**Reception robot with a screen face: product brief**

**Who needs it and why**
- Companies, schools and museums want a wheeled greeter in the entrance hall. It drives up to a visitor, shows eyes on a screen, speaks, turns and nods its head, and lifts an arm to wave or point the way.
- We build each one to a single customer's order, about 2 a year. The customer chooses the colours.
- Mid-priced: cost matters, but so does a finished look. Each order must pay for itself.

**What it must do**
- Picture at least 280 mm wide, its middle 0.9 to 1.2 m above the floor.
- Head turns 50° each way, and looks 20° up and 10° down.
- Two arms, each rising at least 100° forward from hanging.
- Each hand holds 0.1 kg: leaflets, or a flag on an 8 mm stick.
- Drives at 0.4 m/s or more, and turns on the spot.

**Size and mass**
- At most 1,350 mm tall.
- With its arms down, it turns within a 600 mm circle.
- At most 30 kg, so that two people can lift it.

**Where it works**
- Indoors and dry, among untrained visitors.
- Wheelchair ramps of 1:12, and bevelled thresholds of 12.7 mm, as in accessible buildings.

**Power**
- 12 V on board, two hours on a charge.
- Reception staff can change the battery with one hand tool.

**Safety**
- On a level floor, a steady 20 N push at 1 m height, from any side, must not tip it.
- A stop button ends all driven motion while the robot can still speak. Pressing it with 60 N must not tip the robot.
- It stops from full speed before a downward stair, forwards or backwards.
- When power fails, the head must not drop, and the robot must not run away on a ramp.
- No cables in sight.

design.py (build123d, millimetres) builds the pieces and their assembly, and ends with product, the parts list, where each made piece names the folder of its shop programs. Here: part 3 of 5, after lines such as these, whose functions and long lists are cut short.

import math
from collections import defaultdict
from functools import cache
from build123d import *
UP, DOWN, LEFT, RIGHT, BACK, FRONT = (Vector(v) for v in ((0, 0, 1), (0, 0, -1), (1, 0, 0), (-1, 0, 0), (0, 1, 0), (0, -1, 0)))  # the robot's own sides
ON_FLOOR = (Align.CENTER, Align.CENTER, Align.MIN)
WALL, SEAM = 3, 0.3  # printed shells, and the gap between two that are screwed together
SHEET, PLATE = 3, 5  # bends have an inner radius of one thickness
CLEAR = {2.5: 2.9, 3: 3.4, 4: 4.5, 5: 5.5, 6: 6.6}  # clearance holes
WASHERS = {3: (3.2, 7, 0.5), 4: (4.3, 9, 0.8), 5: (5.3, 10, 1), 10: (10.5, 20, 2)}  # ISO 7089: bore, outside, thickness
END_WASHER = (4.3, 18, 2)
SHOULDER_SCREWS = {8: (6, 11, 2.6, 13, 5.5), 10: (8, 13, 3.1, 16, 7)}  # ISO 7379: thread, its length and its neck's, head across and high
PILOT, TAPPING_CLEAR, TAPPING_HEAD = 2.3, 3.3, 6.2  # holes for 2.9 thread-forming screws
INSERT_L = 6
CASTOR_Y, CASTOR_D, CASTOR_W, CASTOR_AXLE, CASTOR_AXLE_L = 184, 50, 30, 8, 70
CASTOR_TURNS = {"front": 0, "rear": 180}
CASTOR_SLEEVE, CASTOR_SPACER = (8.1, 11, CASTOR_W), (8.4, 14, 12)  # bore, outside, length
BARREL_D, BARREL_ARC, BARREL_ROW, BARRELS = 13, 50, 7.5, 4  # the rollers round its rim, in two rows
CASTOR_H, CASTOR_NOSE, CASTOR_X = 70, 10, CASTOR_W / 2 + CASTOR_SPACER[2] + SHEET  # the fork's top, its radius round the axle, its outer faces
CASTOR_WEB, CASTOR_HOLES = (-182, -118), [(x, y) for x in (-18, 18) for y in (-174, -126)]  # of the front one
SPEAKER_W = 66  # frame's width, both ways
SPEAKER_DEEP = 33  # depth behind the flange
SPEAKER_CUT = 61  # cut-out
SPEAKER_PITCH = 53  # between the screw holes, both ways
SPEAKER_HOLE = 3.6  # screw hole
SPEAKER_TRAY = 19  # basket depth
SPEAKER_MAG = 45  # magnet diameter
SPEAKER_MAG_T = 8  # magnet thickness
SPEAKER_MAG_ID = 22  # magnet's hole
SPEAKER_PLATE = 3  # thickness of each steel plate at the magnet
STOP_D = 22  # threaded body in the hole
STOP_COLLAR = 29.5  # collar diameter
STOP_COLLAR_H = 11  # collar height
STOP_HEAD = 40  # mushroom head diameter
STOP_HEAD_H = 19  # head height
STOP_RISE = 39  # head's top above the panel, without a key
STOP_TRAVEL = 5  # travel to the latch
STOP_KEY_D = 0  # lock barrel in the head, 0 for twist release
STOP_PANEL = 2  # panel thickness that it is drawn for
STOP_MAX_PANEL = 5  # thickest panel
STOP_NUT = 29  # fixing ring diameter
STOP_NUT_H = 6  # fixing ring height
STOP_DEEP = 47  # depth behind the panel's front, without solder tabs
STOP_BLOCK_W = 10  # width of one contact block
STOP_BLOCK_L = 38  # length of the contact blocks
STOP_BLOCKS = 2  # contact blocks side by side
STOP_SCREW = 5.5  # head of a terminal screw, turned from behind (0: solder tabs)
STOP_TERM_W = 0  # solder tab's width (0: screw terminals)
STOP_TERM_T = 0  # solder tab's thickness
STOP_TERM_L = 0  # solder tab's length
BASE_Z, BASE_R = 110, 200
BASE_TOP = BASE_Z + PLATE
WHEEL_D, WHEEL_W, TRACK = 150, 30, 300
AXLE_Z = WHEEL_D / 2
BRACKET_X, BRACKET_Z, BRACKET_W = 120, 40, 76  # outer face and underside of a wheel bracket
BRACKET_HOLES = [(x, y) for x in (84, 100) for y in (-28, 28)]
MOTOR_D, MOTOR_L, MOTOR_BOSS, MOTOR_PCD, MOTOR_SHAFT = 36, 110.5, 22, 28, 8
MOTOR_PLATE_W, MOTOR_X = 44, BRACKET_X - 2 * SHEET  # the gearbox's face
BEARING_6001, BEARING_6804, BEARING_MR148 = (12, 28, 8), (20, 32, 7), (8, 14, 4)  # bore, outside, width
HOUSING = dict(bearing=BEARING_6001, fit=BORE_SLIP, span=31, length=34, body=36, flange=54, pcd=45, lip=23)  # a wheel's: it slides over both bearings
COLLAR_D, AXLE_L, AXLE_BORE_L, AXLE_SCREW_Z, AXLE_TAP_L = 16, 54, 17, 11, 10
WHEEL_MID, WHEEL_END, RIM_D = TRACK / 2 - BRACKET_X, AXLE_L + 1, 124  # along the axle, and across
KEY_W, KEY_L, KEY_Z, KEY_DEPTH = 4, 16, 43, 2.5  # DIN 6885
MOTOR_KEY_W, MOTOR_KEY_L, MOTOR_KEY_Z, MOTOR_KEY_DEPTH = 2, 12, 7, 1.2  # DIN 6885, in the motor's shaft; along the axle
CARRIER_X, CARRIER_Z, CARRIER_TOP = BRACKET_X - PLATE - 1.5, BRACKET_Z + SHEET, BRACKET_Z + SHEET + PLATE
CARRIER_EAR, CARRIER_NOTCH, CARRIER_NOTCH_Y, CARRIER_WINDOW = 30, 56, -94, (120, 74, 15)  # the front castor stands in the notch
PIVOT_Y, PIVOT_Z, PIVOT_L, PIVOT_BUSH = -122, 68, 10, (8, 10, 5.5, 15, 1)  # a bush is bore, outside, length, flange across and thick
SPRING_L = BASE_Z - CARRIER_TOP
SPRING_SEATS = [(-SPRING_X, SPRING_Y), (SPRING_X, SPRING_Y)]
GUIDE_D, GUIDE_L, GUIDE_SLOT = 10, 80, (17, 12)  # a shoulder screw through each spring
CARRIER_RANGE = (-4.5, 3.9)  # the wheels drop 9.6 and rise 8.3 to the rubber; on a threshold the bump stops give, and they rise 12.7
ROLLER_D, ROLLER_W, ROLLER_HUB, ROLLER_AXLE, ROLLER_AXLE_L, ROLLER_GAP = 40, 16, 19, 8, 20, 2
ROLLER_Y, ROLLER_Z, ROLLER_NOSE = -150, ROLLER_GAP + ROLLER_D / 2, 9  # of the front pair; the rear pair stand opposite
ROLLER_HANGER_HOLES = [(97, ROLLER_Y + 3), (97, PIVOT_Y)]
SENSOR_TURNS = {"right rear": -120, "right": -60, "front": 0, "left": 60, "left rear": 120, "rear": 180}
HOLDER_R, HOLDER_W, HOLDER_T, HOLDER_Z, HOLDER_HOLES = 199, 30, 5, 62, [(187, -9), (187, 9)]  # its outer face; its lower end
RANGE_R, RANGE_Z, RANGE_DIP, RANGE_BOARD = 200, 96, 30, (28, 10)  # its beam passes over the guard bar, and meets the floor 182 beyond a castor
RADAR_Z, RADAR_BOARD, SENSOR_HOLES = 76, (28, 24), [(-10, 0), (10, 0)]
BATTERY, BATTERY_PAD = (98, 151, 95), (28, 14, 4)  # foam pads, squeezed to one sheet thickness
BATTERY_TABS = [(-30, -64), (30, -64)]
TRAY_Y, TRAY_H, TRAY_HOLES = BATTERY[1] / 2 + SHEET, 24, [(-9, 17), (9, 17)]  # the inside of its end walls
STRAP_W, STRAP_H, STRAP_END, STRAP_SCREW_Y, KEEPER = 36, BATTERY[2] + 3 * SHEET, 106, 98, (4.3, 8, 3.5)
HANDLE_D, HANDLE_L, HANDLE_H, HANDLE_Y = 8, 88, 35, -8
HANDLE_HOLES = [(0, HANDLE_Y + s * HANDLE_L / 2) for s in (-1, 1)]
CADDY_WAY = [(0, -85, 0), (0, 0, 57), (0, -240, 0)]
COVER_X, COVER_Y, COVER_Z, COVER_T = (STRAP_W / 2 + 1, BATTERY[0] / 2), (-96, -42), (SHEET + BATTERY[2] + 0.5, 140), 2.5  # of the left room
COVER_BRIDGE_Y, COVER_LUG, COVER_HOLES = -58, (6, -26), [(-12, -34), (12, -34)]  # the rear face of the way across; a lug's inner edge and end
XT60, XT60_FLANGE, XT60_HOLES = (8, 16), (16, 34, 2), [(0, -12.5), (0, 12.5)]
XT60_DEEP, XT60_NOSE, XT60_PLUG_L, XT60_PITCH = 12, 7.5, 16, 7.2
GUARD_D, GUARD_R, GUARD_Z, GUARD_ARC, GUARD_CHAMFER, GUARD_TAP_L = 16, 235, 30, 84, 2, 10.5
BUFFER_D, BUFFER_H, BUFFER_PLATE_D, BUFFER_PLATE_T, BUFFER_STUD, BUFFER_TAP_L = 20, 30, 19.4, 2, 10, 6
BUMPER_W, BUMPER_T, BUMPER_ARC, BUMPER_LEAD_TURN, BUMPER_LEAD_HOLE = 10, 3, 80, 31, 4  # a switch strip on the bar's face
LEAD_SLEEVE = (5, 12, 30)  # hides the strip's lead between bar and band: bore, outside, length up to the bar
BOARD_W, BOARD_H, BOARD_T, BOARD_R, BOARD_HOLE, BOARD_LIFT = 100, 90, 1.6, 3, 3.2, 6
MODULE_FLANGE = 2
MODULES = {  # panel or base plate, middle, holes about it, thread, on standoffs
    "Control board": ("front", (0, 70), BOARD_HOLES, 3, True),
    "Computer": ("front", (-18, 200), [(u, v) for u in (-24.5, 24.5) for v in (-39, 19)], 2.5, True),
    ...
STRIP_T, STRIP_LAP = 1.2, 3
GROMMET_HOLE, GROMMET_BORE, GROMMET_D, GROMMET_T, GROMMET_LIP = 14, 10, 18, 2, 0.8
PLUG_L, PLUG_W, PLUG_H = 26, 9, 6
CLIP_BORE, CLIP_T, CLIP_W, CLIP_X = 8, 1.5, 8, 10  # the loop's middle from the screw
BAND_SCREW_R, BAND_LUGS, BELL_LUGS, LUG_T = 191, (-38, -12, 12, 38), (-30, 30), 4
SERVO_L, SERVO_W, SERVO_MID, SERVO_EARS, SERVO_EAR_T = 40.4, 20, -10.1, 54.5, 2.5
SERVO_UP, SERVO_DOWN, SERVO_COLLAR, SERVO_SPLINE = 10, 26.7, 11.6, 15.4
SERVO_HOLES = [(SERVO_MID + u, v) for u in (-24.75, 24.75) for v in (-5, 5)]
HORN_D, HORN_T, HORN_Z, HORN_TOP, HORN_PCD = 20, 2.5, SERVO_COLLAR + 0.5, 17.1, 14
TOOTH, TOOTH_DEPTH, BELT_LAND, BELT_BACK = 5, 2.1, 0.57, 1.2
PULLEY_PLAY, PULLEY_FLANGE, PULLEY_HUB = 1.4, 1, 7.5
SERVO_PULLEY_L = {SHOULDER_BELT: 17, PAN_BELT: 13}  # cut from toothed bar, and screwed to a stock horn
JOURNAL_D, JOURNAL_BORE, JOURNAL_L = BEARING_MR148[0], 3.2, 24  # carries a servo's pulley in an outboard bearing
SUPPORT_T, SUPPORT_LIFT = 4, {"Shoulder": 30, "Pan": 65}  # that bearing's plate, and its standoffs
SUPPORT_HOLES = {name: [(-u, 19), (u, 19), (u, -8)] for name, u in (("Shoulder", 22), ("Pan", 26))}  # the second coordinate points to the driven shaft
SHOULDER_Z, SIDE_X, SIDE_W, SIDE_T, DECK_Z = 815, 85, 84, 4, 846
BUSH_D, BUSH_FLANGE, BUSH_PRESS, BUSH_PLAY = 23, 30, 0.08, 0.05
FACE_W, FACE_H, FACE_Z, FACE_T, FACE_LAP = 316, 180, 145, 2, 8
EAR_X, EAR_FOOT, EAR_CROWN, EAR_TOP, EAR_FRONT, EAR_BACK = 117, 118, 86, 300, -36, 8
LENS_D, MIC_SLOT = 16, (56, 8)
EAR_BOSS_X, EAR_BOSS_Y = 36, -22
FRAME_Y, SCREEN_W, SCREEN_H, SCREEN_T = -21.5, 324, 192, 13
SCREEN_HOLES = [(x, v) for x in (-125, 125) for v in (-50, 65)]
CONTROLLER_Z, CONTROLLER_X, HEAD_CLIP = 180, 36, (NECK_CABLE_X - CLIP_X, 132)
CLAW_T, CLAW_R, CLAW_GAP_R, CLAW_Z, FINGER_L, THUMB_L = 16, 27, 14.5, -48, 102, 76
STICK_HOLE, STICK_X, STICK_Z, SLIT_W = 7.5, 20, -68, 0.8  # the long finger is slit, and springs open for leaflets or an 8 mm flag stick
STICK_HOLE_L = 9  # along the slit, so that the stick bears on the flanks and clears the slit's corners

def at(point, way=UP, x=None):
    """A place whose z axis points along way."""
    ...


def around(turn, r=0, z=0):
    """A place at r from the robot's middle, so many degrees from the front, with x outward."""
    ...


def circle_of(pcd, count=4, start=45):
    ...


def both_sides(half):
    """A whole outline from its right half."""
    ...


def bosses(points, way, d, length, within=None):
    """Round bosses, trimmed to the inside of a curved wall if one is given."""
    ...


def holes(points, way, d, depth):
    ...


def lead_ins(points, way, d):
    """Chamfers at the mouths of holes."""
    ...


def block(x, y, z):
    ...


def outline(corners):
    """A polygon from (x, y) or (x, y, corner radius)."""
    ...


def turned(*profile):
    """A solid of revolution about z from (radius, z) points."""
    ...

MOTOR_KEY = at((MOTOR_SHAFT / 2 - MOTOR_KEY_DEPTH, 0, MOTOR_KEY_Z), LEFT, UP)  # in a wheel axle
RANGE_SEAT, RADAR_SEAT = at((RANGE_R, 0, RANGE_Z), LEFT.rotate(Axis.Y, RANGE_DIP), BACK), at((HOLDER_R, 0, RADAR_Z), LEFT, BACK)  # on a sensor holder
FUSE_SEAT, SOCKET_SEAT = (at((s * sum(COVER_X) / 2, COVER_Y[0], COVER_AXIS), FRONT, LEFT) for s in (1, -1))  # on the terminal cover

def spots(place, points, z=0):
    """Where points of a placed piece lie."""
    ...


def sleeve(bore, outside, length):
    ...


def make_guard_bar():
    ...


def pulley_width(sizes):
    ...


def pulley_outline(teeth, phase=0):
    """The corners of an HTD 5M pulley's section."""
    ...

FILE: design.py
@cache
def make_claw():
    finger = CLAW_R - CLAW_GAP_R
    root, tip = Vector(CLAW_GAP_R + finger / 2, CLAW_Z), Vector(CLAW_R - 2 - finger / 2, -FINGER_L)  # the long finger's middle line
    with BuildPart() as claw:
        with BuildSketch(Plane.XZ):
            with Locations((0, CLAW_Z)):
                Circle(CLAW_R)
                Circle(CLAW_GAP_R, mode=Mode.SUBTRACT)
                Rectangle(2 * CLAW_R, CLAW_R, align=(Align.CENTER, Align.MAX), mode=Mode.SUBTRACT)
            add(outline([(CLAW_GAP_R, CLAW_Z), (CLAW_R, CLAW_Z), (CLAW_R - 3, -FINGER_L, 4), (CLAW_R - finger - 1, -FINGER_L, 4)]))
            add(outline([(-CLAW_GAP_R, CLAW_Z), (-CLAW_R, CLAW_Z), (-CLAW_R + 1, -THUMB_L, 5), (-CLAW_GAP_R, -THUMB_L, 4)]))
            add(outline([(-9, CLAW_Z + CLAW_R - 5), (9, CLAW_Z + CLAW_R - 5), (9, 0), (-9, 0)]))
            Circle(9)
        extrude(amount=CLAW_T / 2, both=True)
        chamfer([e for f in claw.faces().filter_by(Axis.Y) for e in f.edges()], 1.5)
        holes([(0, -CLAW_T / 2, 0)], BACK, 4.3, CLAW_T)
        with BuildSketch(Plane.XZ):
            add(outline([(p.X + s * SLIT_W / 2, p.Y) for p, s in ((root, -1), (root, 1), (tip, 1), (tip, -1))]))
            add(outline([(tip.X, tip.Y + 4), (tip.X - 2, tip.Y - 1), (tip.X + 2, tip.Y - 1)]))  # lead-in
            with Locations(root):
                Circle(1)
            with Locations((STICK_X, STICK_Z)):
                SlotOverall(STICK_HOLE_L, STICK_HOLE, rotation=90)
        extrude(amount=CLAW_T / 2, both=True, mode=Mode.SUBTRACT)
        for way in (FRONT, BACK):
            lead_ins([Vector(STICK_X, 0, STICK_Z) - way * CLAW_T / 2], way, STICK_HOLE)
    return claw.part


# Standard parts

def screw(d, length, head, socket, top):
    """head: its profile; the face that bears on the work is z = 0."""
    with BuildPart() as part:
        add(turned((0, -length), (0.38 * d, -length), (d / 2, 0.12 * d - length), *head))
        with BuildSketch(Plane.XY.offset(top)):
            RegularPolygon(socket / 2, 6, major_radius=False)
        extrude(amount=-0.35 * d, mode=Mode.SUBTRACT)
    return part.part


@cache
def make_cap_screw(d, length):
    r, socket = {2.5: (2.25, 2), 3: (2.75, 2.5), 4: (3.5, 3), 5: (4.25, 4), 6: (5, 5), 8: (6.5, 6)}[d]
    return screw(d, length, [(d / 2, 0), (r, 0), (r, 0.9 * d), (r - 0.1 * d, d), (0, d)], socket, d)


@cache
def make_button_screw(d, length):
    r, k = 0.95 * d, 0.55 * d
    return screw(d, length, [(d / 2, 0), (r, 0), (r, 0.15 * k), (0.9 * r, 0.4 * k), (0.45 * r, k), (0, k)], d / 2 + 0.5, k)


@cache
def make_flat_screw(d, length):
    return screw(d, length, [(d / 2, -0.62 * d), (1.12 * d, 0), (0, 0)], d / 2 + 0.5, 0)


@cache
def make_set_screw(d, length):
    return screw(d, length, [(d / 2, 0), (0, 0)], d / 2, 0)


@cache
def make_tapping_screw(d, length):
    with BuildPart() as part:
        add(turned((0, -length), (0.3, -length), (d / 2, 2.3 - length), (d / 2, 0), (2.75, 0), (2.75, 1.4), (1.8, 2.4), (0, 2.4)))
        add([block((-a, a), (-b, b), (1.2, 2.4)) for a, b in ((1.4, 0.3), (0.3, 1.4))], mode=Mode.SUBTRACT)
    return part.part


@cache
def make_shoulder_screw(d, length):
    """ISO 7379; its shoulder seats on z = 0."""
    size, reach, _, head, high = SHOULDER_SCREWS[d]
    r = d / 2 - 0.01
    return screw(size, reach, [(size / 2, 0), (r, 0), (r, length), (head / 2, length), (head / 2, length + high - 0.5), (head / 2 - 0.5, length + high),
                               (0, length + high)], d / 2, length + high)


@cache
def make_thumb_screw():
    """DIN 464, M5 x 8."""
    with BuildPart() as part:
        add(turned((0, -8), (2, -8), (2.5, -7.5), (2.5, 0), (5, 0), (5, 7.5), (9.5, 7.5), (10, 8), (10, 11), (9.5, 11.5), (0, 11.5)))
    return part.part


@cache
def make_battery_handle():
    """Its feet stand on z = 0, along y."""
    with BuildPart() as handle:
        with BuildLine(Plane.YZ) as bow:
            FilletPolyline(*[(s * HANDLE_L / 2, z) for s, z in ((-1, 0), (-1, HANDLE_H - HANDLE_D / 2), (1, HANDLE_H - HANDLE_D / 2), (1, 0))], radius=14)
        with BuildSketch(Plane((0, -HANDLE_L / 2, 0))):
            Circle(HANDLE_D / 2)
        sweep(path=bow.line)
        holes([(0, -HANDLE_L / 2, 0), (0, HANDLE_L / 2, 0)], UP, 4, 10)
    return handle.part


@cache
def make_standoff(d, length, stud):
    with BuildPart() as part:
        with BuildSketch():
            RegularPolygon({2.5: 5, 3: 5.5, 5: 8}[d] / 2, 6, major_radius=False)
        extrude(amount=length)
        if stud:
            bosses([(0, 0, 0)], DOWN, d, stud)
        holes([(0, 0, length)], DOWN, d, min(length - 1, 10) if stud else length)
    return part.part


@cache
def make_nut(d, across, height, top=0):
    """top: the height over a nylon insert's collar."""
    with BuildPart() as nut:
        with BuildSketch():
            RegularPolygon(across / 2, 6, major_radius=False)
        extrude(amount=height)
        add(turned((0, 0), (across / 2, 0), (0.6 * across, 0.06 * across), (0.6 * across, height - 0.06 * across), (across / 2, height), (0, height)),
            mode=Mode.INTERSECT)
        if top:
            add(turned((0, height), (0.47 * across, height), (0.4 * across, top), (0, top)))
        Hole(d / 2)
    return nut.part


@cache
def make_slot_nut():
    """For slot 6 of the 20 x 20 profile; z = 0 bears under the lips, x runs along the slot."""
    with BuildPart() as nut:
        with BuildSketch(Plane.YZ):
            add(outline(both_sides([(2.8, -3.4), (4.9, -1.2), (4.9, 0), (2.9, 0), (2.9, 1.2)])))
        extrude(amount=5, both=True)
        Hole(5 / 2)
    return nut.part


@cache
def make_ring(bore, outside, height):
    return sleeve(bore, outside, height)


@cache
def make_insert(d, length):
    with BuildPart() as insert:
        add(Pos(0, 0, -length) * sleeve(d, d + 1, length))
    return insert.part


@cache
def make_rod(d, length):
    with BuildPart() as rod:
        Cylinder(d / 2, length, align=ON_FLOOR)
        chamfer(rod.edges().filter_by(GeomType.CIRCLE), 0.2)
    return rod.part


@cache
def make_outer_ring(bore, outside, width):
    """With the balls and shields."""
    ring = 0.32 * (outside - bore)
    with BuildPart() as part:
        add(sleeve(outside - ring, outside, width))
        chamfer([e for e in part.edges().filter_by(GeomType.CIRCLE) if e.radius > outside / 2 - 0.1], 0.3)
        add(Pos(0, 0, 0.3) * sleeve(bore + ring + 0.1, outside - 1, width - 0.6))
    return part.part


@cache
def make_inner_ring(bore, outside, width):
    with BuildPart() as part:
        add(sleeve(bore, bore + 0.32 * (outside - bore), width))
        chamfer([e for e in part.edges().filter_by(GeomType.CIRCLE) if e.radius < bore / 2 + 0.1], 0.3)
    return part.part


@cache
def make_circlip(groove, width, thickness):
    with BuildPart() as clip:
        with BuildSketch():
            Circle(groove / 2 + width)
            with Locations((-3.2, -groove / 2 - 1.2), (3.2, -groove / 2 - 1.2)):
                Circle(1.9)
                Circle(0.8, mode=Mode.SUBTRACT)
            Circle(groove / 2, mode=Mode.SUBTRACT)
            Rectangle(3, groove, align=(Align.CENTER, Align.MAX), mode=Mode.SUBTRACT)
        extrude(amount=thickness)
    return clip.part


@cache
def make_key(width, length):
    with BuildPart() as key:
        with BuildSketch():
            SlotOverall(length, width)
        extrude(amount=width)
    return key.part


@cache
def make_flanged_bush(bore, outside, length, flange, thickness):
    """Its flange stands on z = 0."""
    with BuildPart() as bush:
        add(sleeve(bore + BUSH_PLAY, flange, thickness))
        add(Pos(0, 0, thickness - length) * sleeve(bore + BUSH_PLAY, outside + BUSH_PRESS, length))
    return bush.part


@cache
def make_buffer_stud():
    """The buffer stands on z = 0, with this plate's stud below."""
    with BuildPart() as plate:
        add(turned((0, -BUFFER_STUD), (2.3, -BUFFER_STUD), (3, 0.7 - BUFFER_STUD), (3, 0), (BUFFER_PLATE_D / 2, 0),
                   (BUFFER_PLATE_D / 2, BUFFER_PLATE_T), (0, BUFFER_PLATE_T)))
    return plate.part


@cache
def make_buffer_nut():
    with BuildPart() as plate:
        bosses([(0, 0, BUFFER_H)], DOWN, BUFFER_PLATE_D, BUFFER_PLATE_T)
        bosses([(0, 0, BUFFER_H)], DOWN, 9.4, BUFFER_TAP_L + 1)
        holes([(0, 0, BUFFER_H)], DOWN, 6, BUFFER_TAP_L)
    return plate.part


@cache
def make_buffer_rubber():
    with BuildPart() as rubber:
        bosses([(0, 0, BUFFER_PLATE_T)], UP, BUFFER_D, BUFFER_H - 2 * BUFFER_PLATE_T)
        add(make_buffer_nut(), mode=Mode.SUBTRACT)
        holes([(0, 0, BUFFER_H)], DOWN, 7, BUFFER_TAP_L + 0.5)
    return rubber.part


@cache
def make_bumper_strip():
    with BuildPart() as strip:
        with BuildSketch(Plane(around(-BUMPER_ARC / 2, GUARD_R) * Rot(90, 0, 0))):
            add(outline([(0, -BUMPER_W / 2), (GUARD_D / 2 + BUMPER_T, -BUMPER_W / 2, 4), (GUARD_D / 2 + BUMPER_T, BUMPER_W / 2, 4), (0, BUMPER_W / 2)]))
            Circle(GUARD_D / 2, mode=Mode.SUBTRACT)
        revolve(axis=Axis.Z, revolution_arc=BUMPER_ARC)
    return strip.part


@cache
def make_lead_sleeve():
    """Its outer end is hollowed to fit the guard bar."""
    bore, outside, length = LEAD_SLEEVE
    start, out = around(BUMPER_LEAD_TURN, GUARD_R - GUARD_D / 2 - length).position, around(BUMPER_LEAD_TURN, 1).position
    with BuildPart() as part:
        bosses([start], out, outside, length + GUARD_D / 2)
        holes([start], out, bore, length + GUARD_D / 2)
        add(make_guard_bar(), mode=Mode.SUBTRACT)
    return part.part


@cache
def make_edge_strip(width, height, r, t):
    """Lines an opening in a sheet that lies on z = 0."""
    with BuildPart() as strip:
        with BuildSketch(Plane.XY.offset(-STRIP_T)):
            RectangleRounded(width + 2 * STRIP_LAP, height + 2 * STRIP_LAP, r + STRIP_LAP)
            RectangleRounded(width - 2 * STRIP_T, height - 2 * STRIP_T, r - STRIP_T, mode=Mode.SUBTRACT)
        extrude(amount=t + 2 * STRIP_T)
        with BuildSketch():
            Rectangle(2 * width, 2 * height)
            RectangleRounded(width, height, r, mode=Mode.SUBTRACT)
        extrude(amount=t, mode=Mode.SUBTRACT)
    return strip.part


@cache
def make_grommet():
    bore, groove, rim, low, high = GROMMET_BORE / 2, GROMMET_HOLE / 2, GROMMET_D / 2, -GROMMET_T, SIDE_T + GROMMET_T
    with BuildPart() as grommet:
        add(turned((bore, low, 1), (rim, low, 1.5), (rim, 0), (groove, 0), (groove, SIDE_T), (groove + GROMMET_LIP, SIDE_T), (groove - 0.5, high),
                   (bore, high, 1)))
    return grommet.part


@cache
def make_cable_clip():
    """Its screw stands at the origin, and the cables run along y."""
    r = CLIP_BORE / 2 + CLIP_T
    with BuildPart() as clip:
        with BuildSketch(Plane.XZ):
            add(outline([(-4, 0), (CLIP_X, 0), (CLIP_X, 2 * CLIP_T), (-4, 2 * CLIP_T)]))
            with Locations((CLIP_X, r)):
                Circle(r)
                Circle(CLIP_BORE / 2, mode=Mode.SUBTRACT)
        extrude(amount=CLIP_W / 2, both=True)
        holes([(0, 0, 0)], UP, CLEAR[3], 2 * CLIP_T)
    return clip.part


@cache
def make_servo_plug():
    """Plug and socket, latched; the leads leave along x."""
    with BuildPart() as plug:
        Box(PLUG_L, PLUG_W, PLUG_H, align=ON_FLOOR)
        add(block((-4, 8), (-2, 2), (PLUG_H, PLUG_H + 1.5)))
    return plug.part

# Bought units

@cache
def make_wheel_motor():
    """Gearbox, motor and encoder; the shaft points along z from the front face."""
    r = MOTOR_D / 2
    with BuildPart() as motor:
        add(turned((0, -MOTOR_L), (16, -MOTOR_L), (16, -96.5), (r - 0.3, -96.5, 1), (r - 0.3, -39.5), (r, -39.5), (r, 0), (MOTOR_BOSS / 2, 0),
                   (MOTOR_BOSS / 2, 2.5), (0, 2.5)))
        add(block((12, 20), (-8, 8), (2 - MOTOR_L, 8 - MOTOR_L)))  # six-way plug
        holes(circle_of(MOTOR_PCD, start=0), DOWN, 3, 7)
        holes([(0, 0, -7)], UP, MOTOR_SHAFT + 0.2, 10)
    return motor.part


@cache
def make_wheel_motor_shaft():
    with BuildPart() as shaft:
        add(Pos(0, 0, -7) * make_rod(MOTOR_SHAFT - 0.02, 27))
        add(Pos(0, 0, BRACKET_X - MOTOR_X) * MOTOR_KEY * make_key(MOTOR_KEY_W, MOTOR_KEY_L), mode=Mode.SUBTRACT)
    return shaft.part


@cache
def make_wheel():
    r, near, far, nose = BEARING_6001[0] / 2 + 0.02, WHEEL_MID - WHEEL_W / 2, WHEEL_MID + WHEEL_W / 2, HOUSING["span"]
    with BuildPart() as wheel:
        add(turned((r, nose), (8, nose), (8, nose + 5), (14, nose + 5), (14, far - 6, 2), (RIM_D / 2 - 4, far - 6, 3), (RIM_D / 2 - 4, near),
                   (RIM_D / 2, near), (RIM_D / 2, far),
                   (RIM_D / 2 - 4, far), (RIM_D / 2 - 4, far - 2), (14, far - 2, 3), (14, WHEEL_END), (r, WHEEL_END)))
        holes(circle_of(74, 5, 0), UP, 28, far)
        add(block((0, r + 1.8), (-KEY_W / 2, KEY_W / 2), (0, WHEEL_END)), mode=Mode.SUBTRACT)
    return wheel.part


@cache
def make_tyre():
    near, far = WHEEL_MID - WHEEL_W / 2, WHEEL_MID + WHEEL_W / 2
    with BuildPart() as tyre:
        add(turned((RIM_D / 2, near), (WHEEL_D / 2, near, 8), (WHEEL_D / 2, far, 8), (RIM_D / 2, far)))
    return tyre.part


@cache
def make_castor_wheel():
    """Its rollers, which let it run sideways, are drawn as one with the hub."""
    r, half = CASTOR_D / 2, math.radians(BARREL_ARC / 2)
    pin, (u, v) = r - BARREL_D / 2, (r * math.cos(half), r * math.sin(half))
    with BuildPart() as roller:
        with BuildSketch():
            with BuildLine():
                ThreePointArc((u, -v), (r, 0), (u, v))
                Polyline((u, v), (pin, v), (pin, -v), (u, -v))
            make_face()
        revolve(axis=Axis((pin, 0, 0), BACK))
    with BuildPart() as wheel:
        Cylinder(10, CASTOR_W - 2)
        for z, start in ((-BARREL_ROW, 0), (BARREL_ROW, 180 / BARRELS)):
            with Locations((0, 0, z)):
                with PolarLocations(0, BARRELS, start):
                    add(roller.part)
                with PolarLocations(11, BARRELS, start + 180 / BARRELS):
                    Box(22, 7, 9)  # a spoke between each two
        Hole(CASTOR_SLEEVE[1] / 2 + 0.05)
    return wheel.part


@cache
def make_roller():
    bore, hub, side = ROLLER_AXLE / 2 + 0.05, ROLLER_HUB / 2, ROLLER_W / 2
    half = [(bore, hub), (7.5, hub), (7.5, 4), (13, 4), (13, side), (ROLLER_D / 2, side, 3)]
    with BuildPart() as roller:
        add(turned(*half, *((p[0], -p[1], *p[2:]) for p in half[::-1])))
    return roller.part


def spline(z, height, grow=0):
    """The servo's 25 teeth."""
    corners = [p for pair in zip(circle_of(5.9 + grow, 25, 0), circle_of(5.3 + grow, 25, 7.2)) for p in pair]
    return Pos(0, 0, z) * Solid.extrude(outline(corners).face(), (0, 0, height))


@cache
def make_servo():
    with BuildPart() as case:
        with BuildSketch(Plane.XY.offset(-SERVO_DOWN)):
            with Locations((SERVO_MID, 0)):
                RectangleRounded(SERVO_L, SERVO_W, 1)
        extrude(amount=SERVO_DOWN + SERVO_UP)
        with BuildSketch():
            with Locations((SERVO_MID, 0)):
                RectangleRounded(SERVO_EARS, SERVO_W, 1.6)
            with Locations(SERVO_HOLES):
                Circle(3.4 / 2, mode=Mode.SUBTRACT)  # the ears' eyelets
        extrude(amount=SERVO_EAR_T)
        bosses([(0, 0, SERVO_UP)], UP, 13, SERVO_COLLAR - SERVO_UP)
        bosses([(-8, 0, SERVO_UP)], UP, 10, SERVO_COLLAR - SERVO_UP)
        holes([(0, 0, SERVO_COLLAR)], DOWN, 6.1, 2)
    return case.part


@cache
def make_servo_output():
    with BuildPart() as output:
        bosses([(0, 0, SERVO_COLLAR - 2)], UP, 6, 2.2)
        add(spline(SERVO_COLLAR, SERVO_SPLINE - SERVO_COLLAR))
        holes([(0, 0, SERVO_SPLINE)], DOWN, 3, 5)
    return output.part


@cache
def make_servo_horn():
    with BuildPart() as horn:
        add(turned((1.6, HORN_Z), (4.5, HORN_Z), (4.5, HORN_TOP - HORN_T), (HORN_D / 2, HORN_TOP - HORN_T), (HORN_D / 2, HORN_TOP),
                   (1.6, HORN_TOP)))
        add(spline(0, SERVO_SPLINE, 0.03), mode=Mode.SUBTRACT)
        holes(circle_of(HORN_PCD), UP, 3, HORN_TOP)
    return horn.part


def pitch_radius(teeth):
    return teeth * TOOTH / (2 * math.pi)


def belt_lean(sizes):
    return math.asin((pitch_radius(sizes[0]) - pitch_radius(sizes[1])) / sizes[2])


def belt_point(sizes, s, h):
    """The point s along the loop from the top of the shaft's pulley, and h outside the pitch line."""
    r1, r2, c, a = pitch_radius(sizes[0]), pitch_radius(sizes[1]), sizes[2], belt_lean(sizes)
    run, wrap = c * math.cos(a), r2 * (math.pi - 2 * a)
    if s < run:
        return (r1 + h) * math.sin(a) + s * math.cos(a), (r1 + h) * math.cos(a) - s * math.sin(a)
    if s < run + wrap:
        t = math.pi / 2 - a - (s - run) / r2
        return c + (r2 + h) * math.cos(t), (r2 + h) * math.sin(t)
    s -= run + wrap
    if s < run:
        return c + (r2 + h) * math.sin(a) - s * math.cos(a), -(r2 + h) * math.cos(a) - s * math.sin(a)
    t = a - math.pi / 2 - (s - run) / r1
    return (r1 + h) * math.cos(t), (r1 + h) * math.sin(t)


def belt_phases(sizes):
    """The angles at which a belt tooth lies in the shaft's and in the servo's pulley."""
    a = belt_lean(sizes)
    return (math.degrees(math.pi / 2 - a + TOOTH / 2 / pitch_radius(sizes[0])),
            math.degrees(math.pi / 2 - a - (TOOTH / 2 - sizes[2] * math.cos(a)) / pitch_radius(sizes[1])))


@cache
def make_belt(sizes):
    c, a = sizes[2], belt_lean(sizes)
    r1, r2 = (pitch_radius(n) + BELT_BACK for n in sizes[:2])
    top1, top2 = (r1 * math.sin(a), r1 * math.cos(a)), (c + r2 * math.sin(a), r2 * math.cos(a))
    teeth = [belt_point(sizes, (k + 0.5) * TOOTH + u, 0.05 - BELT_LAND - depth) for k in range(sizes[3])
             for u, depth in ((-1.55, 0), (-0.85, TOOTH_DEPTH - 0.2), (0.85, TOOTH_DEPTH - 0.2), (1.55, 0))]
    with BuildPart() as belt:
        with BuildSketch():
            with BuildLine():
                Line(top1, top2)
                ThreePointArc(top2, (c + r2, 0), (top2[0], -top2[1]))
                Line((top2[0], -top2[1]), (top1[0], -top1[1]))
                ThreePointArc((top1[0], -top1[1]), (-r1, 0), top1)
            make_face()
            add(outline(teeth), mode=Mode.SUBTRACT)
        extrude(amount=sizes[4] / 2, both=True)
    return belt.part


def pulley(teeth, width, z, phase=0):
    """Teeth between two flanges, from z up."""
    r = pitch_radius(teeth) - BELT_LAND
    with BuildPart() as part:
        with BuildSketch(Plane.XY.offset(z)):
            add(outline(pulley_outline(teeth, phase)))
        extrude(amount=width)
        bosses([(0, 0, z), (0, 0, z + width - PULLEY_FLANGE)], UP, round(2 * r + 5), PULLEY_FLANGE)
    return part.part


@cache
def make_shaft_pulley(sizes, bore, *set_screws):
    with BuildPart() as part:
        add(pulley(sizes[0], pulley_width(sizes), PULLEY_HUB, belt_phases(sizes)[0]))
        bosses([(0, 0, 0)], UP, bore + 11, PULLEY_HUB)
        holes([(0, 0, 0)], UP, bore + 0.04, PULLEY_HUB + pulley_width(sizes))
        for way in set_screws:
            holes([(0, 0, PULLEY_HUB / 2)], way, 4, bore + 11)
    return part.part


@cache
def make_battery():
    with BuildPart() as battery:
        Box(*BATTERY, align=ON_FLOOR)
        fillet(battery.edges().filter_by(Axis.Z), 4)
        add([block((x - 3.2, x + 3.2), (y - 0.4, y + 0.4), (BATTERY[2], BATTERY[2] + 8)) for x, y in BATTERY_TABS])
    return battery.part


@cache
def make_battery_socket():
    """XT60 for a panel, whose front is z = 0; its contacts lie sunk in the nose."""
    with BuildPart() as socket:
        add(module(XT60_FLANGE, XT60_HOLES, TAPPING_CLEAR, [(0, 0, XT60[0] - 2, XT60[1] - 2, XT60_NOSE)]))
        Box(*XT60, XT60_DEEP, align=(Align.CENTER, Align.CENTER, Align.MAX))
        holes([(0, s * XT60_PITCH / 2, XT60_FLANGE[2] + XT60_NOSE) for s in (-1, 1)], DOWN, 4.3, XT60_NOSE)
    return socket.part


@cache
def make_battery_plug():
    with BuildPart() as plug:
        Box(*XT60, XT60_PLUG_L, align=ON_FLOOR)
        Box(XT60[0] - 2, XT60[1] - 2, XT60_NOSE, align=ON_FLOOR, mode=Mode.SUBTRACT)
        bosses([(0, s * XT60_PITCH / 2, XT60_NOSE) for s in (-1, 1)], DOWN, 4.3, XT60_NOSE - 1)
    return plug.part


@cache
def make_battery_pad():
    with BuildPart() as pad:
        Box(*BATTERY_PAD, align=ON_FLOOR)
    return pad.part


def module(size, pattern, hole, parts):
    """A board or flange with its screw holes, and the parts that stand on it: middle, size, height."""
    with BuildPart() as unit:
        with BuildSketch():
            RectangleRounded(*size[:2], 2)
        extrude(amount=size[2])
        add([block((u - w / 2, u + w / 2), (v - h / 2, v + h / 2), (0, size[2] + high)) for u, v, w, h, high in parts])
        holes(pattern, UP, hole, size[2])
    return unit.part


@cache
def make_computer():
    ports = [(-17.5, 34, 16, 21, 13.5), (1, 36, 14, 17, 16), (19, 36, 14, 17, 16), (25, -31, 7, 9, 3.2), (-24.5, -10, 5, 50, 8.5), (4, -13, 15, 15, 7)]
    return module((56, 85, BOARD_T), MODULES["Computer"][2], 2.75, ports)


@cache
def make_amplifier():
    return module((30, 44, BOARD_T), MODULES["Amplifier"][2], 3.2, [(0, 0, 10, 10, 2), (10, 10, 8, 10, 10), (-10, -8, 6, 12, 6)])


@cache
def make_motor_driver():
    return module((84, 62, BOARD_T), MODULES["Motor driver"][2], 3.2, [(0, -25, 46, 10, 14), (-18, 2, 22, 26, 3), (18, 2, 22, 26, 3),
            (0, -8, 10, 10, 13), (0, 27, 14, 6, 8)])


@cache
def make_relay():
    return module((16, 50, MODULE_FLANGE), MODULES["Relay"][2], CLEAR[4], [(0, 0, 28, 28, 22)])


@cache
def make_servo_converter():
    return module((98, 20, MODULE_FLANGE), MODULES["Servo converter"][2], CLEAR[4],
                  [(0, 0, 76, 58, 14), *((u, 0, 3, 58, 22) for u in range(-35, 36, 10))])


@cache
def make_logic_converter():
    return module((68, 14, MODULE_FLANGE), MODULES["Logic converter"][2], CLEAR[4], [(0, 0, 46, 32, 16)])


@cache
def make_brake_relay():
    return module((16, 50, MODULE_FLANGE), MODULES["Brake relay"][2], CLEAR[4], [(0, 0, 30, 28, 30)])


@cache
def make_charge_controller():
    return module((14, 72, MODULE_FLANGE), MODULES["Charge controller"][2], CLEAR[4],
                  [(0, 0, 60, 50, 18), *((u, 0, 3, 22, 28) for u in range(-25, 26, 10))])


@cache
def make_range_sensor():
    return module((*RANGE_BOARD, BOARD_T), SENSOR_HOLES, 3.2, [(0, 0, 5, 3, 1.5)])


@cache
def make_radar_sensor():
    with BuildPart() as radar:
        add(module((*RADAR_BOARD, BOARD_T), SENSOR_HOLES, 3.2, [(0, 0, 6, 6, 1)]))
        add(block((-4, 4), (-6.5, 6.5), (-4, 0)))  # plugs to the control board and on to the range sensor
    return radar.part


@cache
def make_face_controller():
    return module((80, 20, MODULE_FLANGE), [(-CONTROLLER_X, 0), (CONTROLLER_X, 0)], CLEAR[3], [(0, 0, 62, 48, 14)])


@cache
def make_camera():
    """Its lens points along -z."""
    with BuildPart() as camera:
        add(module((80, 16, BOARD_T), [(-EAR_BOSS_X, 0), (EAR_BOSS_X, 0)], 3.2, [(-18, 0, 10, 6, 5)]))
        bosses([(0, 0, 0)], DOWN, LENS_D - 1, EAR_BOSS_Y - EAR_FRONT - 0.5)
    return camera.part


@cache
def make_microphone():
    """Its foam windscreen points along -z."""
    with BuildPart() as microphone:
        add(module((80, 16, BOARD_T), [(-EAR_BOSS_X, 0), (EAR_BOSS_X, 0)], 3.2, [(18, 0, 10, 6, 5)]))
        with BuildSketch():
            SlotOverall(MIC_SLOT[0] + 2, MIC_SLOT[1] + 2)
        extrude(amount=EAR_FRONT + FACE_T + SEAM - EAR_BOSS_Y)
    return microphone.part


@cache
def make_screen():
    """Its back is z = 0, its pixels face +z."""
    with BuildPart() as screen:
        Box(SCREEN_W, SCREEN_H, SCREEN_T, align=ON_FLOOR)
        with BuildSketch():
            with Locations((-78, 7), (78, 7)):
                RectangleRounded(134, 96, 6)
        extrude(amount=SCREEN_T - 4, mode=Mode.SUBTRACT)
        add(block((-13, 13), (-42, -32), (-8, 0)))  # data and power plug
        holes(SCREEN_HOLES, UP, 3, 7)
    return screen.part


@cache
def make_speaker_frame():
    a, b = SPEAKER_CUT / 2 - 1.5, min(SPEAKER_MAG / 2 + 3, SPEAKER_CUT / 2 - 2)
    with BuildPart() as frame:
        with BuildSketch(Plane.XZ):  # 0.8 mm sheet, pressed to a bowl
            with BuildLine():
                Polyline((0, -SPEAKER_TRAY), (b, -SPEAKER_TRAY), (a + 0.9, 0), (a + 0.9, 0.8), (a, 0.8), (b - 0.9, -SPEAKER_TRAY + 0.8),
                         (0, -SPEAKER_TRAY + 0.8), close=True)
            make_face()
        revolve(axis=Axis.Z)
        with PolarLocations((a + b) / 2, 4):
            with Locations((0, 0, -SPEAKER_TRAY * 0.48)):
                Box(12, SPEAKER_CUT * 0.42, SPEAKER_TRAY * 0.5, mode=Mode.SUBTRACT)  # windows behind the cone
        with BuildSketch():
            with BuildSketch(mode=Mode.PRIVATE) as rounds:
                Circle(SPEAKER_W / 2)
                with GridLocations(SPEAKER_PITCH, SPEAKER_PITCH, 2, 2):
                    Circle(SPEAKER_HOLE)
            make_hull(rounds.sketch.edges())
            Circle(a, mode=Mode.SUBTRACT)
            with GridLocations(SPEAKER_PITCH, SPEAKER_PITCH, 2, 2):
                Circle(SPEAKER_HOLE / 2, mode=Mode.SUBTRACT)
        extrude(amount=0.8)
        with Locations((0, 0, -SPEAKER_TRAY), (0, 0, -SPEAKER_TRAY - SPEAKER_PLATE - SPEAKER_MAG_T)):
            Cylinder(SPEAKER_MAG / 2 - 1, SPEAKER_PLATE, align=(Align.CENTER, Align.CENTER, Align.MAX))
        with Locations((0, 0, -SPEAKER_TRAY)):
            Cylinder(SPEAKER_MAG_ID / 2 - 2, SPEAKER_DEEP - SPEAKER_TRAY, align=(Align.CENTER, Align.CENTER, Align.MAX))  # the pole
    return frame.part


@cache
def make_speaker_magnet():
    with BuildPart() as magnet:
        with Locations((0, 0, -SPEAKER_TRAY - SPEAKER_PLATE)):
            Cylinder(SPEAKER_MAG / 2, SPEAKER_MAG_T, align=(Align.CENTER, Align.CENTER, Align.MAX))
            Cylinder(SPEAKER_MAG_ID / 2, SPEAKER_MAG_T, align=(Align.CENTER, Align.CENTER, Align.MAX), mode=Mode.SUBTRACT)
        chamfer(magnet.edges().filter_by(GeomType.CIRCLE), 0.5)
    return magnet.part


@cache
def make_speaker_cone():
    a, c, low, roll = SPEAKER_CUT / 2 - 1.5, SPEAKER_MAG_ID / 2 - 1.4, -SPEAKER_TRAY + 2.5, 0.08 * SPEAKER_W
    with BuildPart() as cone:
        with BuildSketch(Plane.XZ):  # edge, half-round roll, cone and dust cap: one curve drawn twice, 0.4 mm apart
            with BuildLine():
                for z in (0.8, 1.2):
                    Line((a + 1.5, z), (a - 0.5, z))
                    ThreePointArc((a - 0.5, z), (a - 0.5 - roll / 2, z + 0.35 * roll), (a - 0.5 - roll, z))
                    Line((a - 0.5 - roll, z), (c, low + z))
                    ThreePointArc((c, low + z), (c / 2, low + z + 0.26 * c), (0, low + z + 0.35 * c))
                Line((a + 1.5, 0.8), (a + 1.5, 1.2))
                Line((0, low + 0.35 * c + 0.8), (0, low + 0.35 * c + 1.2))
            make_face()
        revolve(axis=Axis.Z)
        with BuildSketch(Plane.XY.offset(0.8)):  # the card ring that holds the edge down
            Circle(SPEAKER_W / 2 - 0.5)
            Circle(a + 0.5, mode=Mode.SUBTRACT)
            with GridLocations(SPEAKER_PITCH, SPEAKER_PITCH, 2, 2):
                Circle(SPEAKER_HOLE, mode=Mode.SUBTRACT)
        extrude(amount=1.2)
    return cone.part


@cache
def make_speaker_terminals():
    inner = SPEAKER_MAG / 2 - 0.9
    long = min(SPEAKER_CUT / 2 - 0.8, SPEAKER_MAG / 2 + 8) - inner  # so that the tags pass the cut-out
    with BuildPart() as terminals:
        with Locations((0, -inner, -SPEAKER_TRAY)):
            Box(10, 2.8, 1, align=(Align.CENTER, Align.MAX, Align.MAX))  # fibre board under the bowl's floor
        with Locations((-3, -inner, -SPEAKER_TRAY - 1), (3, -inner, -SPEAKER_TRAY - 1)):
            Box(2.4, long, 0.5, align=(Align.CENTER, Align.MAX, Align.MAX))
    return terminals.part


@cache
def make_panel_part(flange, height, neck, depth, mouth=0):
    """A round part for one panel hole; the panel's front is z = 0."""
    with BuildPart() as part:
        add(turned((0, -depth), (neck / 2 - 1, -depth), (neck / 2, 1 - depth), (neck / 2, 0), (flange / 2, 0), (flange / 2, height - 1),
                   (flange / 2 - 1, height), (0, height)))
        if mouth:
            holes([(0, 0, height)], DOWN, mouth, 10)
    return part.part


@cache
def make_stop_body():
    with BuildPart() as body:
        Cylinder(STOP_COLLAR / 2, STOP_COLLAR_H, align=(Align.CENTER, Align.CENTER, Align.MIN))
        fillet(body.edges().group_by(Axis.Z)[-1], 1.2)
        Cylinder(STOP_D / 2, STOP_MAX_PANEL + STOP_NUT_H + 2, rotation=(180, 0, 0), align=(Align.CENTER, Align.CENTER, Align.MIN))
        with Locations((0, 0, STOP_COLLAR_H)):
            Cylinder(0.41 * STOP_D + 0.15, 2 * STOP_TRAVEL + 2, mode=Mode.SUBTRACT)  # the head's stem slides here
    return body.part


@cache
def make_stop_head():
    with BuildPart() as head:
        with Locations((0, 0, STOP_RISE - STOP_HEAD_H / 2)):
            Cylinder(STOP_HEAD / 2, STOP_HEAD_H)
        fillet(head.edges().group_by(Axis.Z)[-1], 0.5 * STOP_HEAD_H)
        fillet(head.edges().group_by(Axis.Z)[0], 1.5)
        with Locations((0, 0, STOP_COLLAR_H - 0.8)):
            Cylinder(0.41 * STOP_D, STOP_RISE - STOP_COLLAR_H - 2, align=(Align.CENTER, Align.CENTER, Align.MIN))
        if STOP_KEY_D:
            with Locations((0, 0, STOP_RISE - 1)):
                Cylinder(STOP_KEY_D / 2, 5, align=(Align.CENTER, Align.CENTER, Align.MIN))
            with Locations((0, 0, STOP_RISE + 4)):
                Box(2, 0.55 * STOP_KEY_D, 6, mode=Mode.SUBTRACT)  # keyway
        else:
            with BuildSketch(Plane.XY.offset(STOP_RISE)):  # arrows that show the way to turn
                for a in (0, 120, 240):
                    SlotArc(CenterArc((0, 0), 0.19 * STOP_HEAD, a, 60), 0.035 * STOP_HEAD)
                    with Locations(Location((0.19 * STOP_HEAD * math.cos(math.radians(a)), 0.19 * STOP_HEAD * math.sin(math.radians(a)), 0),
                                            (0, 0, a + 30))):
                        RegularPolygon(0.07 * STOP_HEAD, 3)
            extrude(amount=-0.7, mode=Mode.SUBTRACT)
    return head.part


@cache
def make_stop_nut():
    with BuildPart() as nut:
        with Locations((0, 0, -STOP_PANEL - STOP_NUT_H / 2)):
            Cylinder(STOP_NUT / 2, STOP_NUT_H)
            with PolarLocations(STOP_NUT / 2, 12):
                Cylinder(0.05 * STOP_NUT, STOP_NUT_H, mode=Mode.SUBTRACT)
            Cylinder(STOP_D / 2, STOP_NUT_H, mode=Mode.SUBTRACT)
    return nut.part


@cache
def make_stop_contacts():
    top = -STOP_MAX_PANEL - STOP_NUT_H - 2
    with BuildPart() as contacts:
        with Locations((0, 0, top - 3)):
            Box(STOP_COLLAR, STOP_COLLAR, 6)  # coupling on the body's end
        fillet(contacts.edges().filter_by(Axis.Z), 2)
        with Locations((0, 0, (top - 6 - STOP_DEEP) / 2)):
            with GridLocations(STOP_BLOCK_W, 0, STOP_BLOCKS, 1):
                Box(STOP_BLOCK_W - 0.3, STOP_BLOCK_L, STOP_DEEP + top - 6)
        if STOP_SCREW:
            with GridLocations(STOP_BLOCK_W, STOP_BLOCK_L, STOP_BLOCKS, 2):
                with Locations((0, 0, 8 - STOP_DEEP)):
                    Box(4.5, 12, 4.5, mode=Mode.SUBTRACT)  # the wire goes in at the block's end
            with GridLocations(STOP_BLOCK_W, STOP_BLOCK_L - 10, STOP_BLOCKS, 2):
                with Locations((0, 0, -STOP_DEEP)):
                    Cylinder(STOP_SCREW / 2 + 0.5, 6, mode=Mode.SUBTRACT)
                with Locations((0, 0, 2.2 - STOP_DEEP)):
                    Cylinder(STOP_SCREW / 2, 2.4)  # terminal screw, sunk
                with Locations((0, 0, 1 - STOP_DEEP)):
                    Box(STOP_SCREW, 1, 1.6, mode=Mode.SUBTRACT)
        else:
            with Locations((0, 0, -STOP_DEEP - STOP_TERM_L / 2)):
                with GridLocations(STOP_BLOCK_W, STOP_BLOCK_L - 1.6 * STOP_TERM_W, STOP_BLOCKS, 2):
                    Box(STOP_TERM_W, STOP_TERM_T, STOP_TERM_L)
    return contacts.part


# Where each copy stands, what it moves with, and the order of assembly

PLACES, BODIES, JOINS, FASTENERS = defaultdict(list), {"frame": []}, [], {}
JOINTS, COUPLES, DRIVES, STOPS, SPRINGS, WHEELS, TOOLS = [], [], [], [], [], [], []
SIDES = (("left", Rot(0, 0, 0)), ("right", Rot(0, 0, 180)))  # the right units are the left ones turned round
STANDARDS = {"Cap": "ISO4762", "Button": "ISO7380", "Flat": "ISO10642", "Set": "ISO4026"}


def way_of(place, way=UP):
    return (Location((0, 0, 0), place.orientation) * Pos(way)).position


def numbers(vector):
    return [round(v, 4) + 0 for v in vector]


def copy_of(name, place, on):
    PLACES[name].append(place)
    BODIES.setdefault(on, []).append(f"{name}-{len(PLACES[name])}")
    return BODIES[on][-1]


def step(steps, copies, way, travel):
    steps.append({"put": copies, **({"from": numbers(way), "travel": travel} if steps else {})})


def put(steps, name, place, way=UP, on="frame", travel=40):
    step(steps, [copy_of(name, place, on)], way, travel)
    return steps[-1]["put"][0]


def put_unit(steps, parts, place, way, travel=40):
    """The parts of one bought unit, each with the body that it moves with."""
    step(steps, [copy_of(name, place, on) for name, on in parts], way, travel)
    return steps[-1]["put"]


def put_group(steps, name, group, way, travel):
    steps.append({"group": name, "steps": group})
    step(steps, ["@" + name], way, travel)


def put_each(steps, name, points, way, on="frame", travel=15):
    """Like parts at these points, their z axes along the way that they come from."""
    step(steps, [copy_of(name, at(tuple(p), way), on) for p in points], way, travel)
    return steps[-1]["put"]


def screws(steps, kind, d, length, points, way, on="frame", washer=False, reach=0):
    """Machine screws that have no lock nut go in with medium-strength thread locker."""
    if washer:
        put_each(steps, f"Washer M{d}", points, way, on, reach + 5)
        points = [Vector(p) + way * WASHERS[d][2] for p in points]
    name = f"{kind} screw {'M' * (kind in STANDARDS)}{d}x{length}"
    FASTENERS[name] = {"bought": f"{STANDARDS[kind]} M{d}x{length}" if kind in STANDARDS else f"TAPPING {d}x{length}"}
    return put_each(steps, name, points, way, on, reach + length + 3)


def join(copies, other, how):
    JOINS.extend([one, other, how] for one in copies)


def inserts(steps, host, d, points, way, on="frame", length=INSERT_L):
    FASTENERS[f"Insert M{d}x{length}"] = {"bought": f"INSERT M{d}x{length}"}
    join(put_each(steps, f"Insert M{d}x{length}", points, way, on, length + 1), host, "press")  # the knurled insert is pushed in hot, and the nylon sets round it


def edge_strip(steps, name, place):
    steps.append({"put": [copy_of(name, place, "frame")], "in_place": "wound"})  # a cut length, pushed onto the edge all round


def cable_clip(steps, place, on="frame"):
    put(steps, "Cable clip", place, way_of(place), on, 15)
    screws(steps, "Button", 3, 6, spots(place, [(0, 0, 2 * CLIP_T)]), way_of(place), on)


def hinge(name, on, moves, point, axis, **more):
    JOINTS.append({"name": name, "type": "hinge", "on": on, "moves": moves, "at": numbers(point), "axis": numbers(axis), **more})


def spring(copy, start, end):
    SPRINGS.append({"copy": copy, **{key: [on, numbers(point)] for key, (on, point) in (("from", start), ("to", end))}})


def bearing(steps, size, place, way, seat, shaft, fixed, turning, in_seat="press"):
    """Without a seat, the outer ring is a slip fit."""
    outer, inner = put_unit(steps, [(f"Bearing {size} outer", fixed), (f"Bearing {size} inner", turning)], place, way)
    join([inner], shaft, "press")
    if seat:
        join([outer], seat, in_seat)


def next_copy(name):
    return f"{name}-{len(PLACES[name]) + 1}"


def servo(steps, name, place, way, fixed, turning, output=None):
    """Case and output; the output may be turned against the case."""
    step(steps, [copy_of(name, place, fixed), copy_of(f"{name} output", output or place, turning)], way, 50)
    return steps[-1]["put"]


def put_horn(steps, place, on):
    put(steps, "Servo horn", place, way_of(place), on, 8)
    screws(steps, "Button", 3, 6, spots(place, [(0, 0, HORN_TOP)]), way_of(place), on)


def meshed(seat, belt, sizes):
    """A servo's output, turned so that its pulley meshes with the belt."""
    return at(seat.position, way_of(seat), way_of(belt * Rot(0, 0, belt_phases(sizes)[1]), LEFT))


def belt_middle(sizes):
    """Over the servo's ears."""
    return HORN_TOP + SERVO_PULLEY_L[sizes] / 2


def belt_drive(steps, joint, name, sizes, large, belt, output, sheet, t):
    """The servo's pulley with its outboard bearing, and the belt to the shaft's. sheet: the face that the support's standoffs stand on."""
    rotor, way, lift = f"{joint} servo", way_of(output), SUPPORT_LIFT[name]
    feet = spots(sheet, SUPPORT_HOLES[name])
    put_each(steps, f"{name} standoff", feet, way)
    screws(steps, "Button", 3, 10, [p - way * t for p in feet], -way, washer=True)
    group, horn, length = [], output * Pos(0, 0, HORN_TOP), SERVO_PULLEY_L[sizes]
    put(group, "Servo horn", output, on=rotor)
    small = put(group, f"{name} servo pulley", horn, way, rotor, 8)
    screws(group, "Button", 3, length + 3, spots(horn, circle_of(HORN_PCD), length), way, rotor)
    put_group(steps, f"{joint} pulley", group, way, 8)
    band = copy_of(f"{name} belt", belt, "frame")
    steps.append({"put": [band], "in_place": "wound"})  # endless: it goes on together with the servo's pulley, and is tensioned in the slots
    journal = put(steps, "Pulley journal", horn, way, rotor, 20)
    screws(steps, "Cap", 3, 30, spots(horn, [(0, 0, JOURNAL_L)]), way, rotor)
    group, place = [], Pos(way * (lift + SUPPORT_T * (way_of(sheet).dot(way) < 0))) * sheet
    bearing(group, "MR148", place, way, put(group, f"{name} support", place), journal, "frame", rotor)
    put_group(steps, f"{joint} support", group, way, 12)
    screws(steps, "Button", 3, 10, [p + way * (lift + SUPPORT_T) for p in feet], way)
    hinge(rotor, "frame", rotor, output.position, way)
    COUPLES.append({"follows": rotor, "drive": joint, "between": [small, large], "belt": band})


def build_wheel_unit(order, side, turn):
    steps, axle, drive, wheel = [], [], [], f"{side} wheel"
    place = turn * at((BRACKET_X, 0, AXLE_Z), LEFT, DOWN)
    out, across = way_of(place), way_of(place, LEFT)
    put(steps, "Wheel bracket", turn, on="carrier")
    shaft = put(axle, "Wheel axle", place, on=wheel)
    bearing(axle, "6001", place, -out, None, shaft, "carrier", wheel)
    bearing(axle, "6001", place * Pos(0, 0, HOUSING["span"] - BEARING_6001[2]), out, None, shaft, "carrier", wheel)
    put(axle, "Bearing housing", place, out, "carrier", 60)  # by hand; its lip and the bracket shut the outer rings in
    put_group(steps, f"{side} axle", axle, out, 25)
    face = place * Pos(0, 0, MOTOR_X - BRACKET_X)
    put(drive, "Motor plate", face, on="carrier")
    motor = put_unit(drive, [("Wheel motor", "carrier"), ("Wheel motor shaft", wheel)], face, -out)
    screws(drive, "Button", 3, 8, spots(face, circle_of(MOTOR_PCD, start=0), SHEET), out, "carrier")
    put(drive, "Motor key", place * MOTOR_KEY, across, wheel, 5)
    put_group(steps, f"{side} motor", drive, -out, 25)
    screws(steps, "Cap", 4, 12, spots(face, circle_of(HOUSING["pcd"])), -out, "carrier")
    screws(steps, "Set", 4, 4, spots(place * MOTOR_KEY, [(AXLE_SCREW_Z - MOTOR_KEY_Z, 0, MOTOR_KEY_W + 4)]), across, wheel)
    steps[-1]["travel"] = HOUSING["body"] / 2
    put(steps, "Key", place * at((BEARING_6001[0] / 2 - KEY_DEPTH, 0, KEY_Z), LEFT, UP), across, wheel, 10)
    _, tyre = put_unit(steps, [("Wheel", wheel), ("Tyre", wheel)], place, out)
    put(steps, "End washer", place * Pos(0, 0, WHEEL_END), out, wheel)
    screws(steps, "Cap", 4, 10, spots(place, [(0, 0, WHEEL_END + END_WASHER[2])]), out, wheel)
    put_group(order, f"{side} wheel unit", steps, out, 120)
    screws(order, "Cap", 5, 8, spots(turn, BRACKET_HOLES, BRACKET_Z), DOWN, "carrier")
    hinge(wheel, "carrier", wheel, place.position, LEFT)
    WHEELS.append([wheel, tyre])
    DRIVES.append({"joint": wheel, "by": motor, "rated": 3, "peak": 6, "speed": 360, "brake": False})


def build_roller(order, end, hand, s):
    """s is 1 for the left-hand hanger and -1 for its mirror image."""
    steps, axle, place = [], [], Rot(0, 0, 180 * (end == "rear"))
    out = way_of(place, LEFT) * s
    name, (seat,) = f"{end} {'left' if out.X > 0 else 'right'} roller", spots(place, [(s * BRACKET_X, ROLLER_Y, ROLLER_Z)])
    hanger = put(steps, f"{hand} roller hanger", place)
    if end == "front":
        join(put_each(steps, "Pivot bush", [(s * (BRACKET_X - PLATE), PIVOT_Y, PIVOT_Z)], -out), hanger, "press")
    put(axle, "Roller axle", at(seat, out))
    put_each(axle, "Roller", [seat + out * ROLLER_AXLE_L / 2], -out, name, 40)
    put_group(steps, name, axle, out, 20)
    put_each(steps, "Nut M6", [seat - out * PLATE], -out)
    put_group(order, f"{name} hanger", steps, DOWN, 40)
    screws(order, "Cap", 5, 10, spots(place, [(s * x, y) for x, y in ROLLER_HANGER_HOLES], BASE_Z - PLATE), DOWN)
    hinge(name, "frame", name, seat, LEFT)


def build_suspension(order):
    for end in CASTOR_TURNS:
        for hand, s in (("Left", 1), ("Right", -1)):
            build_roller(order, end, hand, s)
    seats = spots(Pos(0, 0, BASE_Z), SPRING_SEATS)
    bumps = put_each(order, "Bump stop", seats, DOWN)
    for copy, seat in zip(put_each(order, "Wheel spring", seats, DOWN, travel=SPRING_L), seats):
        spring(copy, ("frame", seat), ("carrier", seat + DOWN * SPRING_L))
    steps = []
    carrier = put(steps, "Wheel carrier", Location(), on="carrier")
    hinge("suspension", "frame", "carrier", (0, PIVOT_Y, PIVOT_Z), LEFT, range=list(CARRIER_RANGE))  # the wheels drop where a sill or ramp lifts the body
    for side, turn in SIDES:
        build_wheel_unit(steps, side, turn)
    put_group(order, "drive unit", steps, DOWN, 140)
    for out in (LEFT, RIGHT):
        pivot = Vector(0, PIVOT_Y, PIVOT_Z)
        put_each(order, "Pivot screw", [pivot + out * CARRIER_X], out, "carrier", 25)
        put_each(order, "Nut M6", [pivot + out * (CARRIER_X - PLATE)], -out, "carrier")
        order[-1] = {"put": order[-1]["put"], "path": [numbers(-out * (CARRIER_X - CARRIER_NOTCH + 10)), numbers(DOWN * PIVOT_Z)]}
    for k, (seat, bump) in enumerate(zip(seats, bumps), 1):
        steps, head = [], seat + DOWN * GUIDE_L
        guide = put(steps, "Spring guide", at(seat, DOWN))
        put_each(steps, "Washer M10", [head], UP, travel=100)
        droop, = put_each(steps, "Droop stop", [head + UP * WASHERS[10][2]], UP, travel=100)
        join([bump, droop], guide, "press")
        put_group(order, f"spring guide {k}", steps, DOWN, 100)
        put_each(order, "Nut M8", [seat + UP * PLATE], UP)
    STOPS.extend({"joint": "suspension", "at": angle, "between": [carrier, stop]} for angle, stop in zip(CARRIER_RANGE, (droop, bump)))


def build_castor(order, end, turn):
    steps, place, roller = [], Rot(0, 0, turn), f"{end} roller"
    out, (axle,) = way_of(place, LEFT), spots(place, [(0, -CASTOR_Y, CASTOR_D / 2)])
    put(steps, "Castor fork", place)
    put_each(steps, "Castor standoff", spots(place, CASTOR_HOLES, CASTOR_H), UP)
    put_each(steps, "Washer M5", spots(place, CASTOR_HOLES, CASTOR_H - SHEET), DOWN, travel=8)
    put_each(steps, "Nut M5", spots(place, CASTOR_HOLES, CASTOR_H - SHEET - WASHERS[5][2]), DOWN, travel=8)
    sleeve_copy = copy_of("Castor sleeve", at(axle - out * CASTOR_W / 2, out), "frame")
    wheel = copy_of("Castor wheel", at(axle, out, DOWN), roller)
    step(steps, [sleeve_copy, wheel], DOWN, 40)
    step(steps, [copy_of("Castor spacer", at(axle + way * CASTOR_W / 2, way), "frame") for way in (out, -out)], DOWN, 20)
    screws(steps, "Cap", CASTOR_AXLE, CASTOR_AXLE_L, [axle + out * CASTOR_X], out)
    put_each(steps, "Nut M8", [axle - out * CASTOR_X], -out)
    put_group(order, f"{end} castor", steps, DOWN, 110)
    screws(order, "Flat", 5, 12, spots(place, CASTOR_HOLES, BASE_TOP), UP)
    hinge(roller, "frame", roller, axle, LEFT)
    WHEELS.append([roller, wheel])


def build_sensors(order):
    for name, turn in SENSOR_TURNS.items():
        steps, place = [], around(turn)
        put(steps, "Sensor holder", place)
        for sensor, seat in (("Range sensor", place * RANGE_SEAT), ("Radar sensor", place * RADAR_SEAT)):
            put(steps, sensor, seat, way_of(seat), travel=15)
            screws(steps, "Tapping", 2.9, 6.5, spots(seat, SENSOR_HOLES, BOARD_T), way_of(seat))
        put_group(order, f"{name} sensors", steps, DOWN, 40)
        screws(order, "Cap", 3, 8, spots(place, HOLDER_HOLES, BASE_Z - LUG_T), DOWN)

def build_battery(order):
    steps, lid, floor = [], [], Pos(0, 0, BASE_TOP)
    tray = put(steps, "Battery tray", floor)
    for wall in (FRONT, BACK):
        for point in spots(floor * Pos(wall * TRAY_Y), [(-33, 0, 15), (33, 0, 15)]):
            join([put(steps, "Battery pad", at(point, -wall, LEFT), -wall, travel=20)], tray, "glue")
    put(steps, "Battery", floor * Pos(0, 0, SHEET))
    strap = put(lid, "Battery strap", floor)
    put(lid, "Battery handle", floor * Pos(0, HANDLE_Y, STRAP_H))
    screws(lid, "Button", 4, 10, spots(floor, HANDLE_HOLES, STRAP_H - SHEET), DOWN)
    for point in spots(floor, [(0, -66), (0, 66)], STRAP_H - SHEET):
        join([put(lid, "Battery pad", at(point, DOWN, LEFT), DOWN, travel=20)], strap, "glue")
    put_group(steps, "battery strap", lid, UP, STRAP_H)
    for wall in (FRONT, BACK):
        screws(steps, "Button", 4, 8, spots(floor * Pos(wall * (TRAY_Y + 2 * SHEET)), [(x, 0, z) for x, z in TRAY_HOLES]), wall)
    cover, fuse, socket = [], floor * FUSE_SEAT, floor * SOCKET_SEAT
    put(cover, "Terminal cover", floor)
    put(cover, "Fuse holder", fuse, FRONT, travel=60)
    cover.append({"put": [copy_of("Fuse holder nut", at(fuse.position + BACK * COVER_T, BACK), "frame")], "path": [[0, 38, 0], [0, 0, -40]]})
    put(cover, "Battery socket", socket, FRONT)
    screws(cover, "Tapping", 2.9, 9.5, spots(socket, XT60_HOLES, XT60_FLANGE[2]), FRONT)
    put_group(steps, "terminal cover", cover, UP, 50)
    screws(steps, "Cap", 3, 6, spots(floor, COVER_HOLES, STRAP_H + SHEET), UP)
    order += [{"group": "battery", "steps": steps}, {"put": ["@battery"], "path": [numbers(move) for move in CADDY_WAY]}]
    order.append({"put": [copy_of("Thumb screw", floor * Pos(0, -STRAP_SCREW_Y, SHEET), "frame")], "path": [[0, 0, 70], [0, -140, 0]]})
    put(order, "Battery plug", socket * Pos(0, 0, XT60_FLANGE[2]), FRONT)
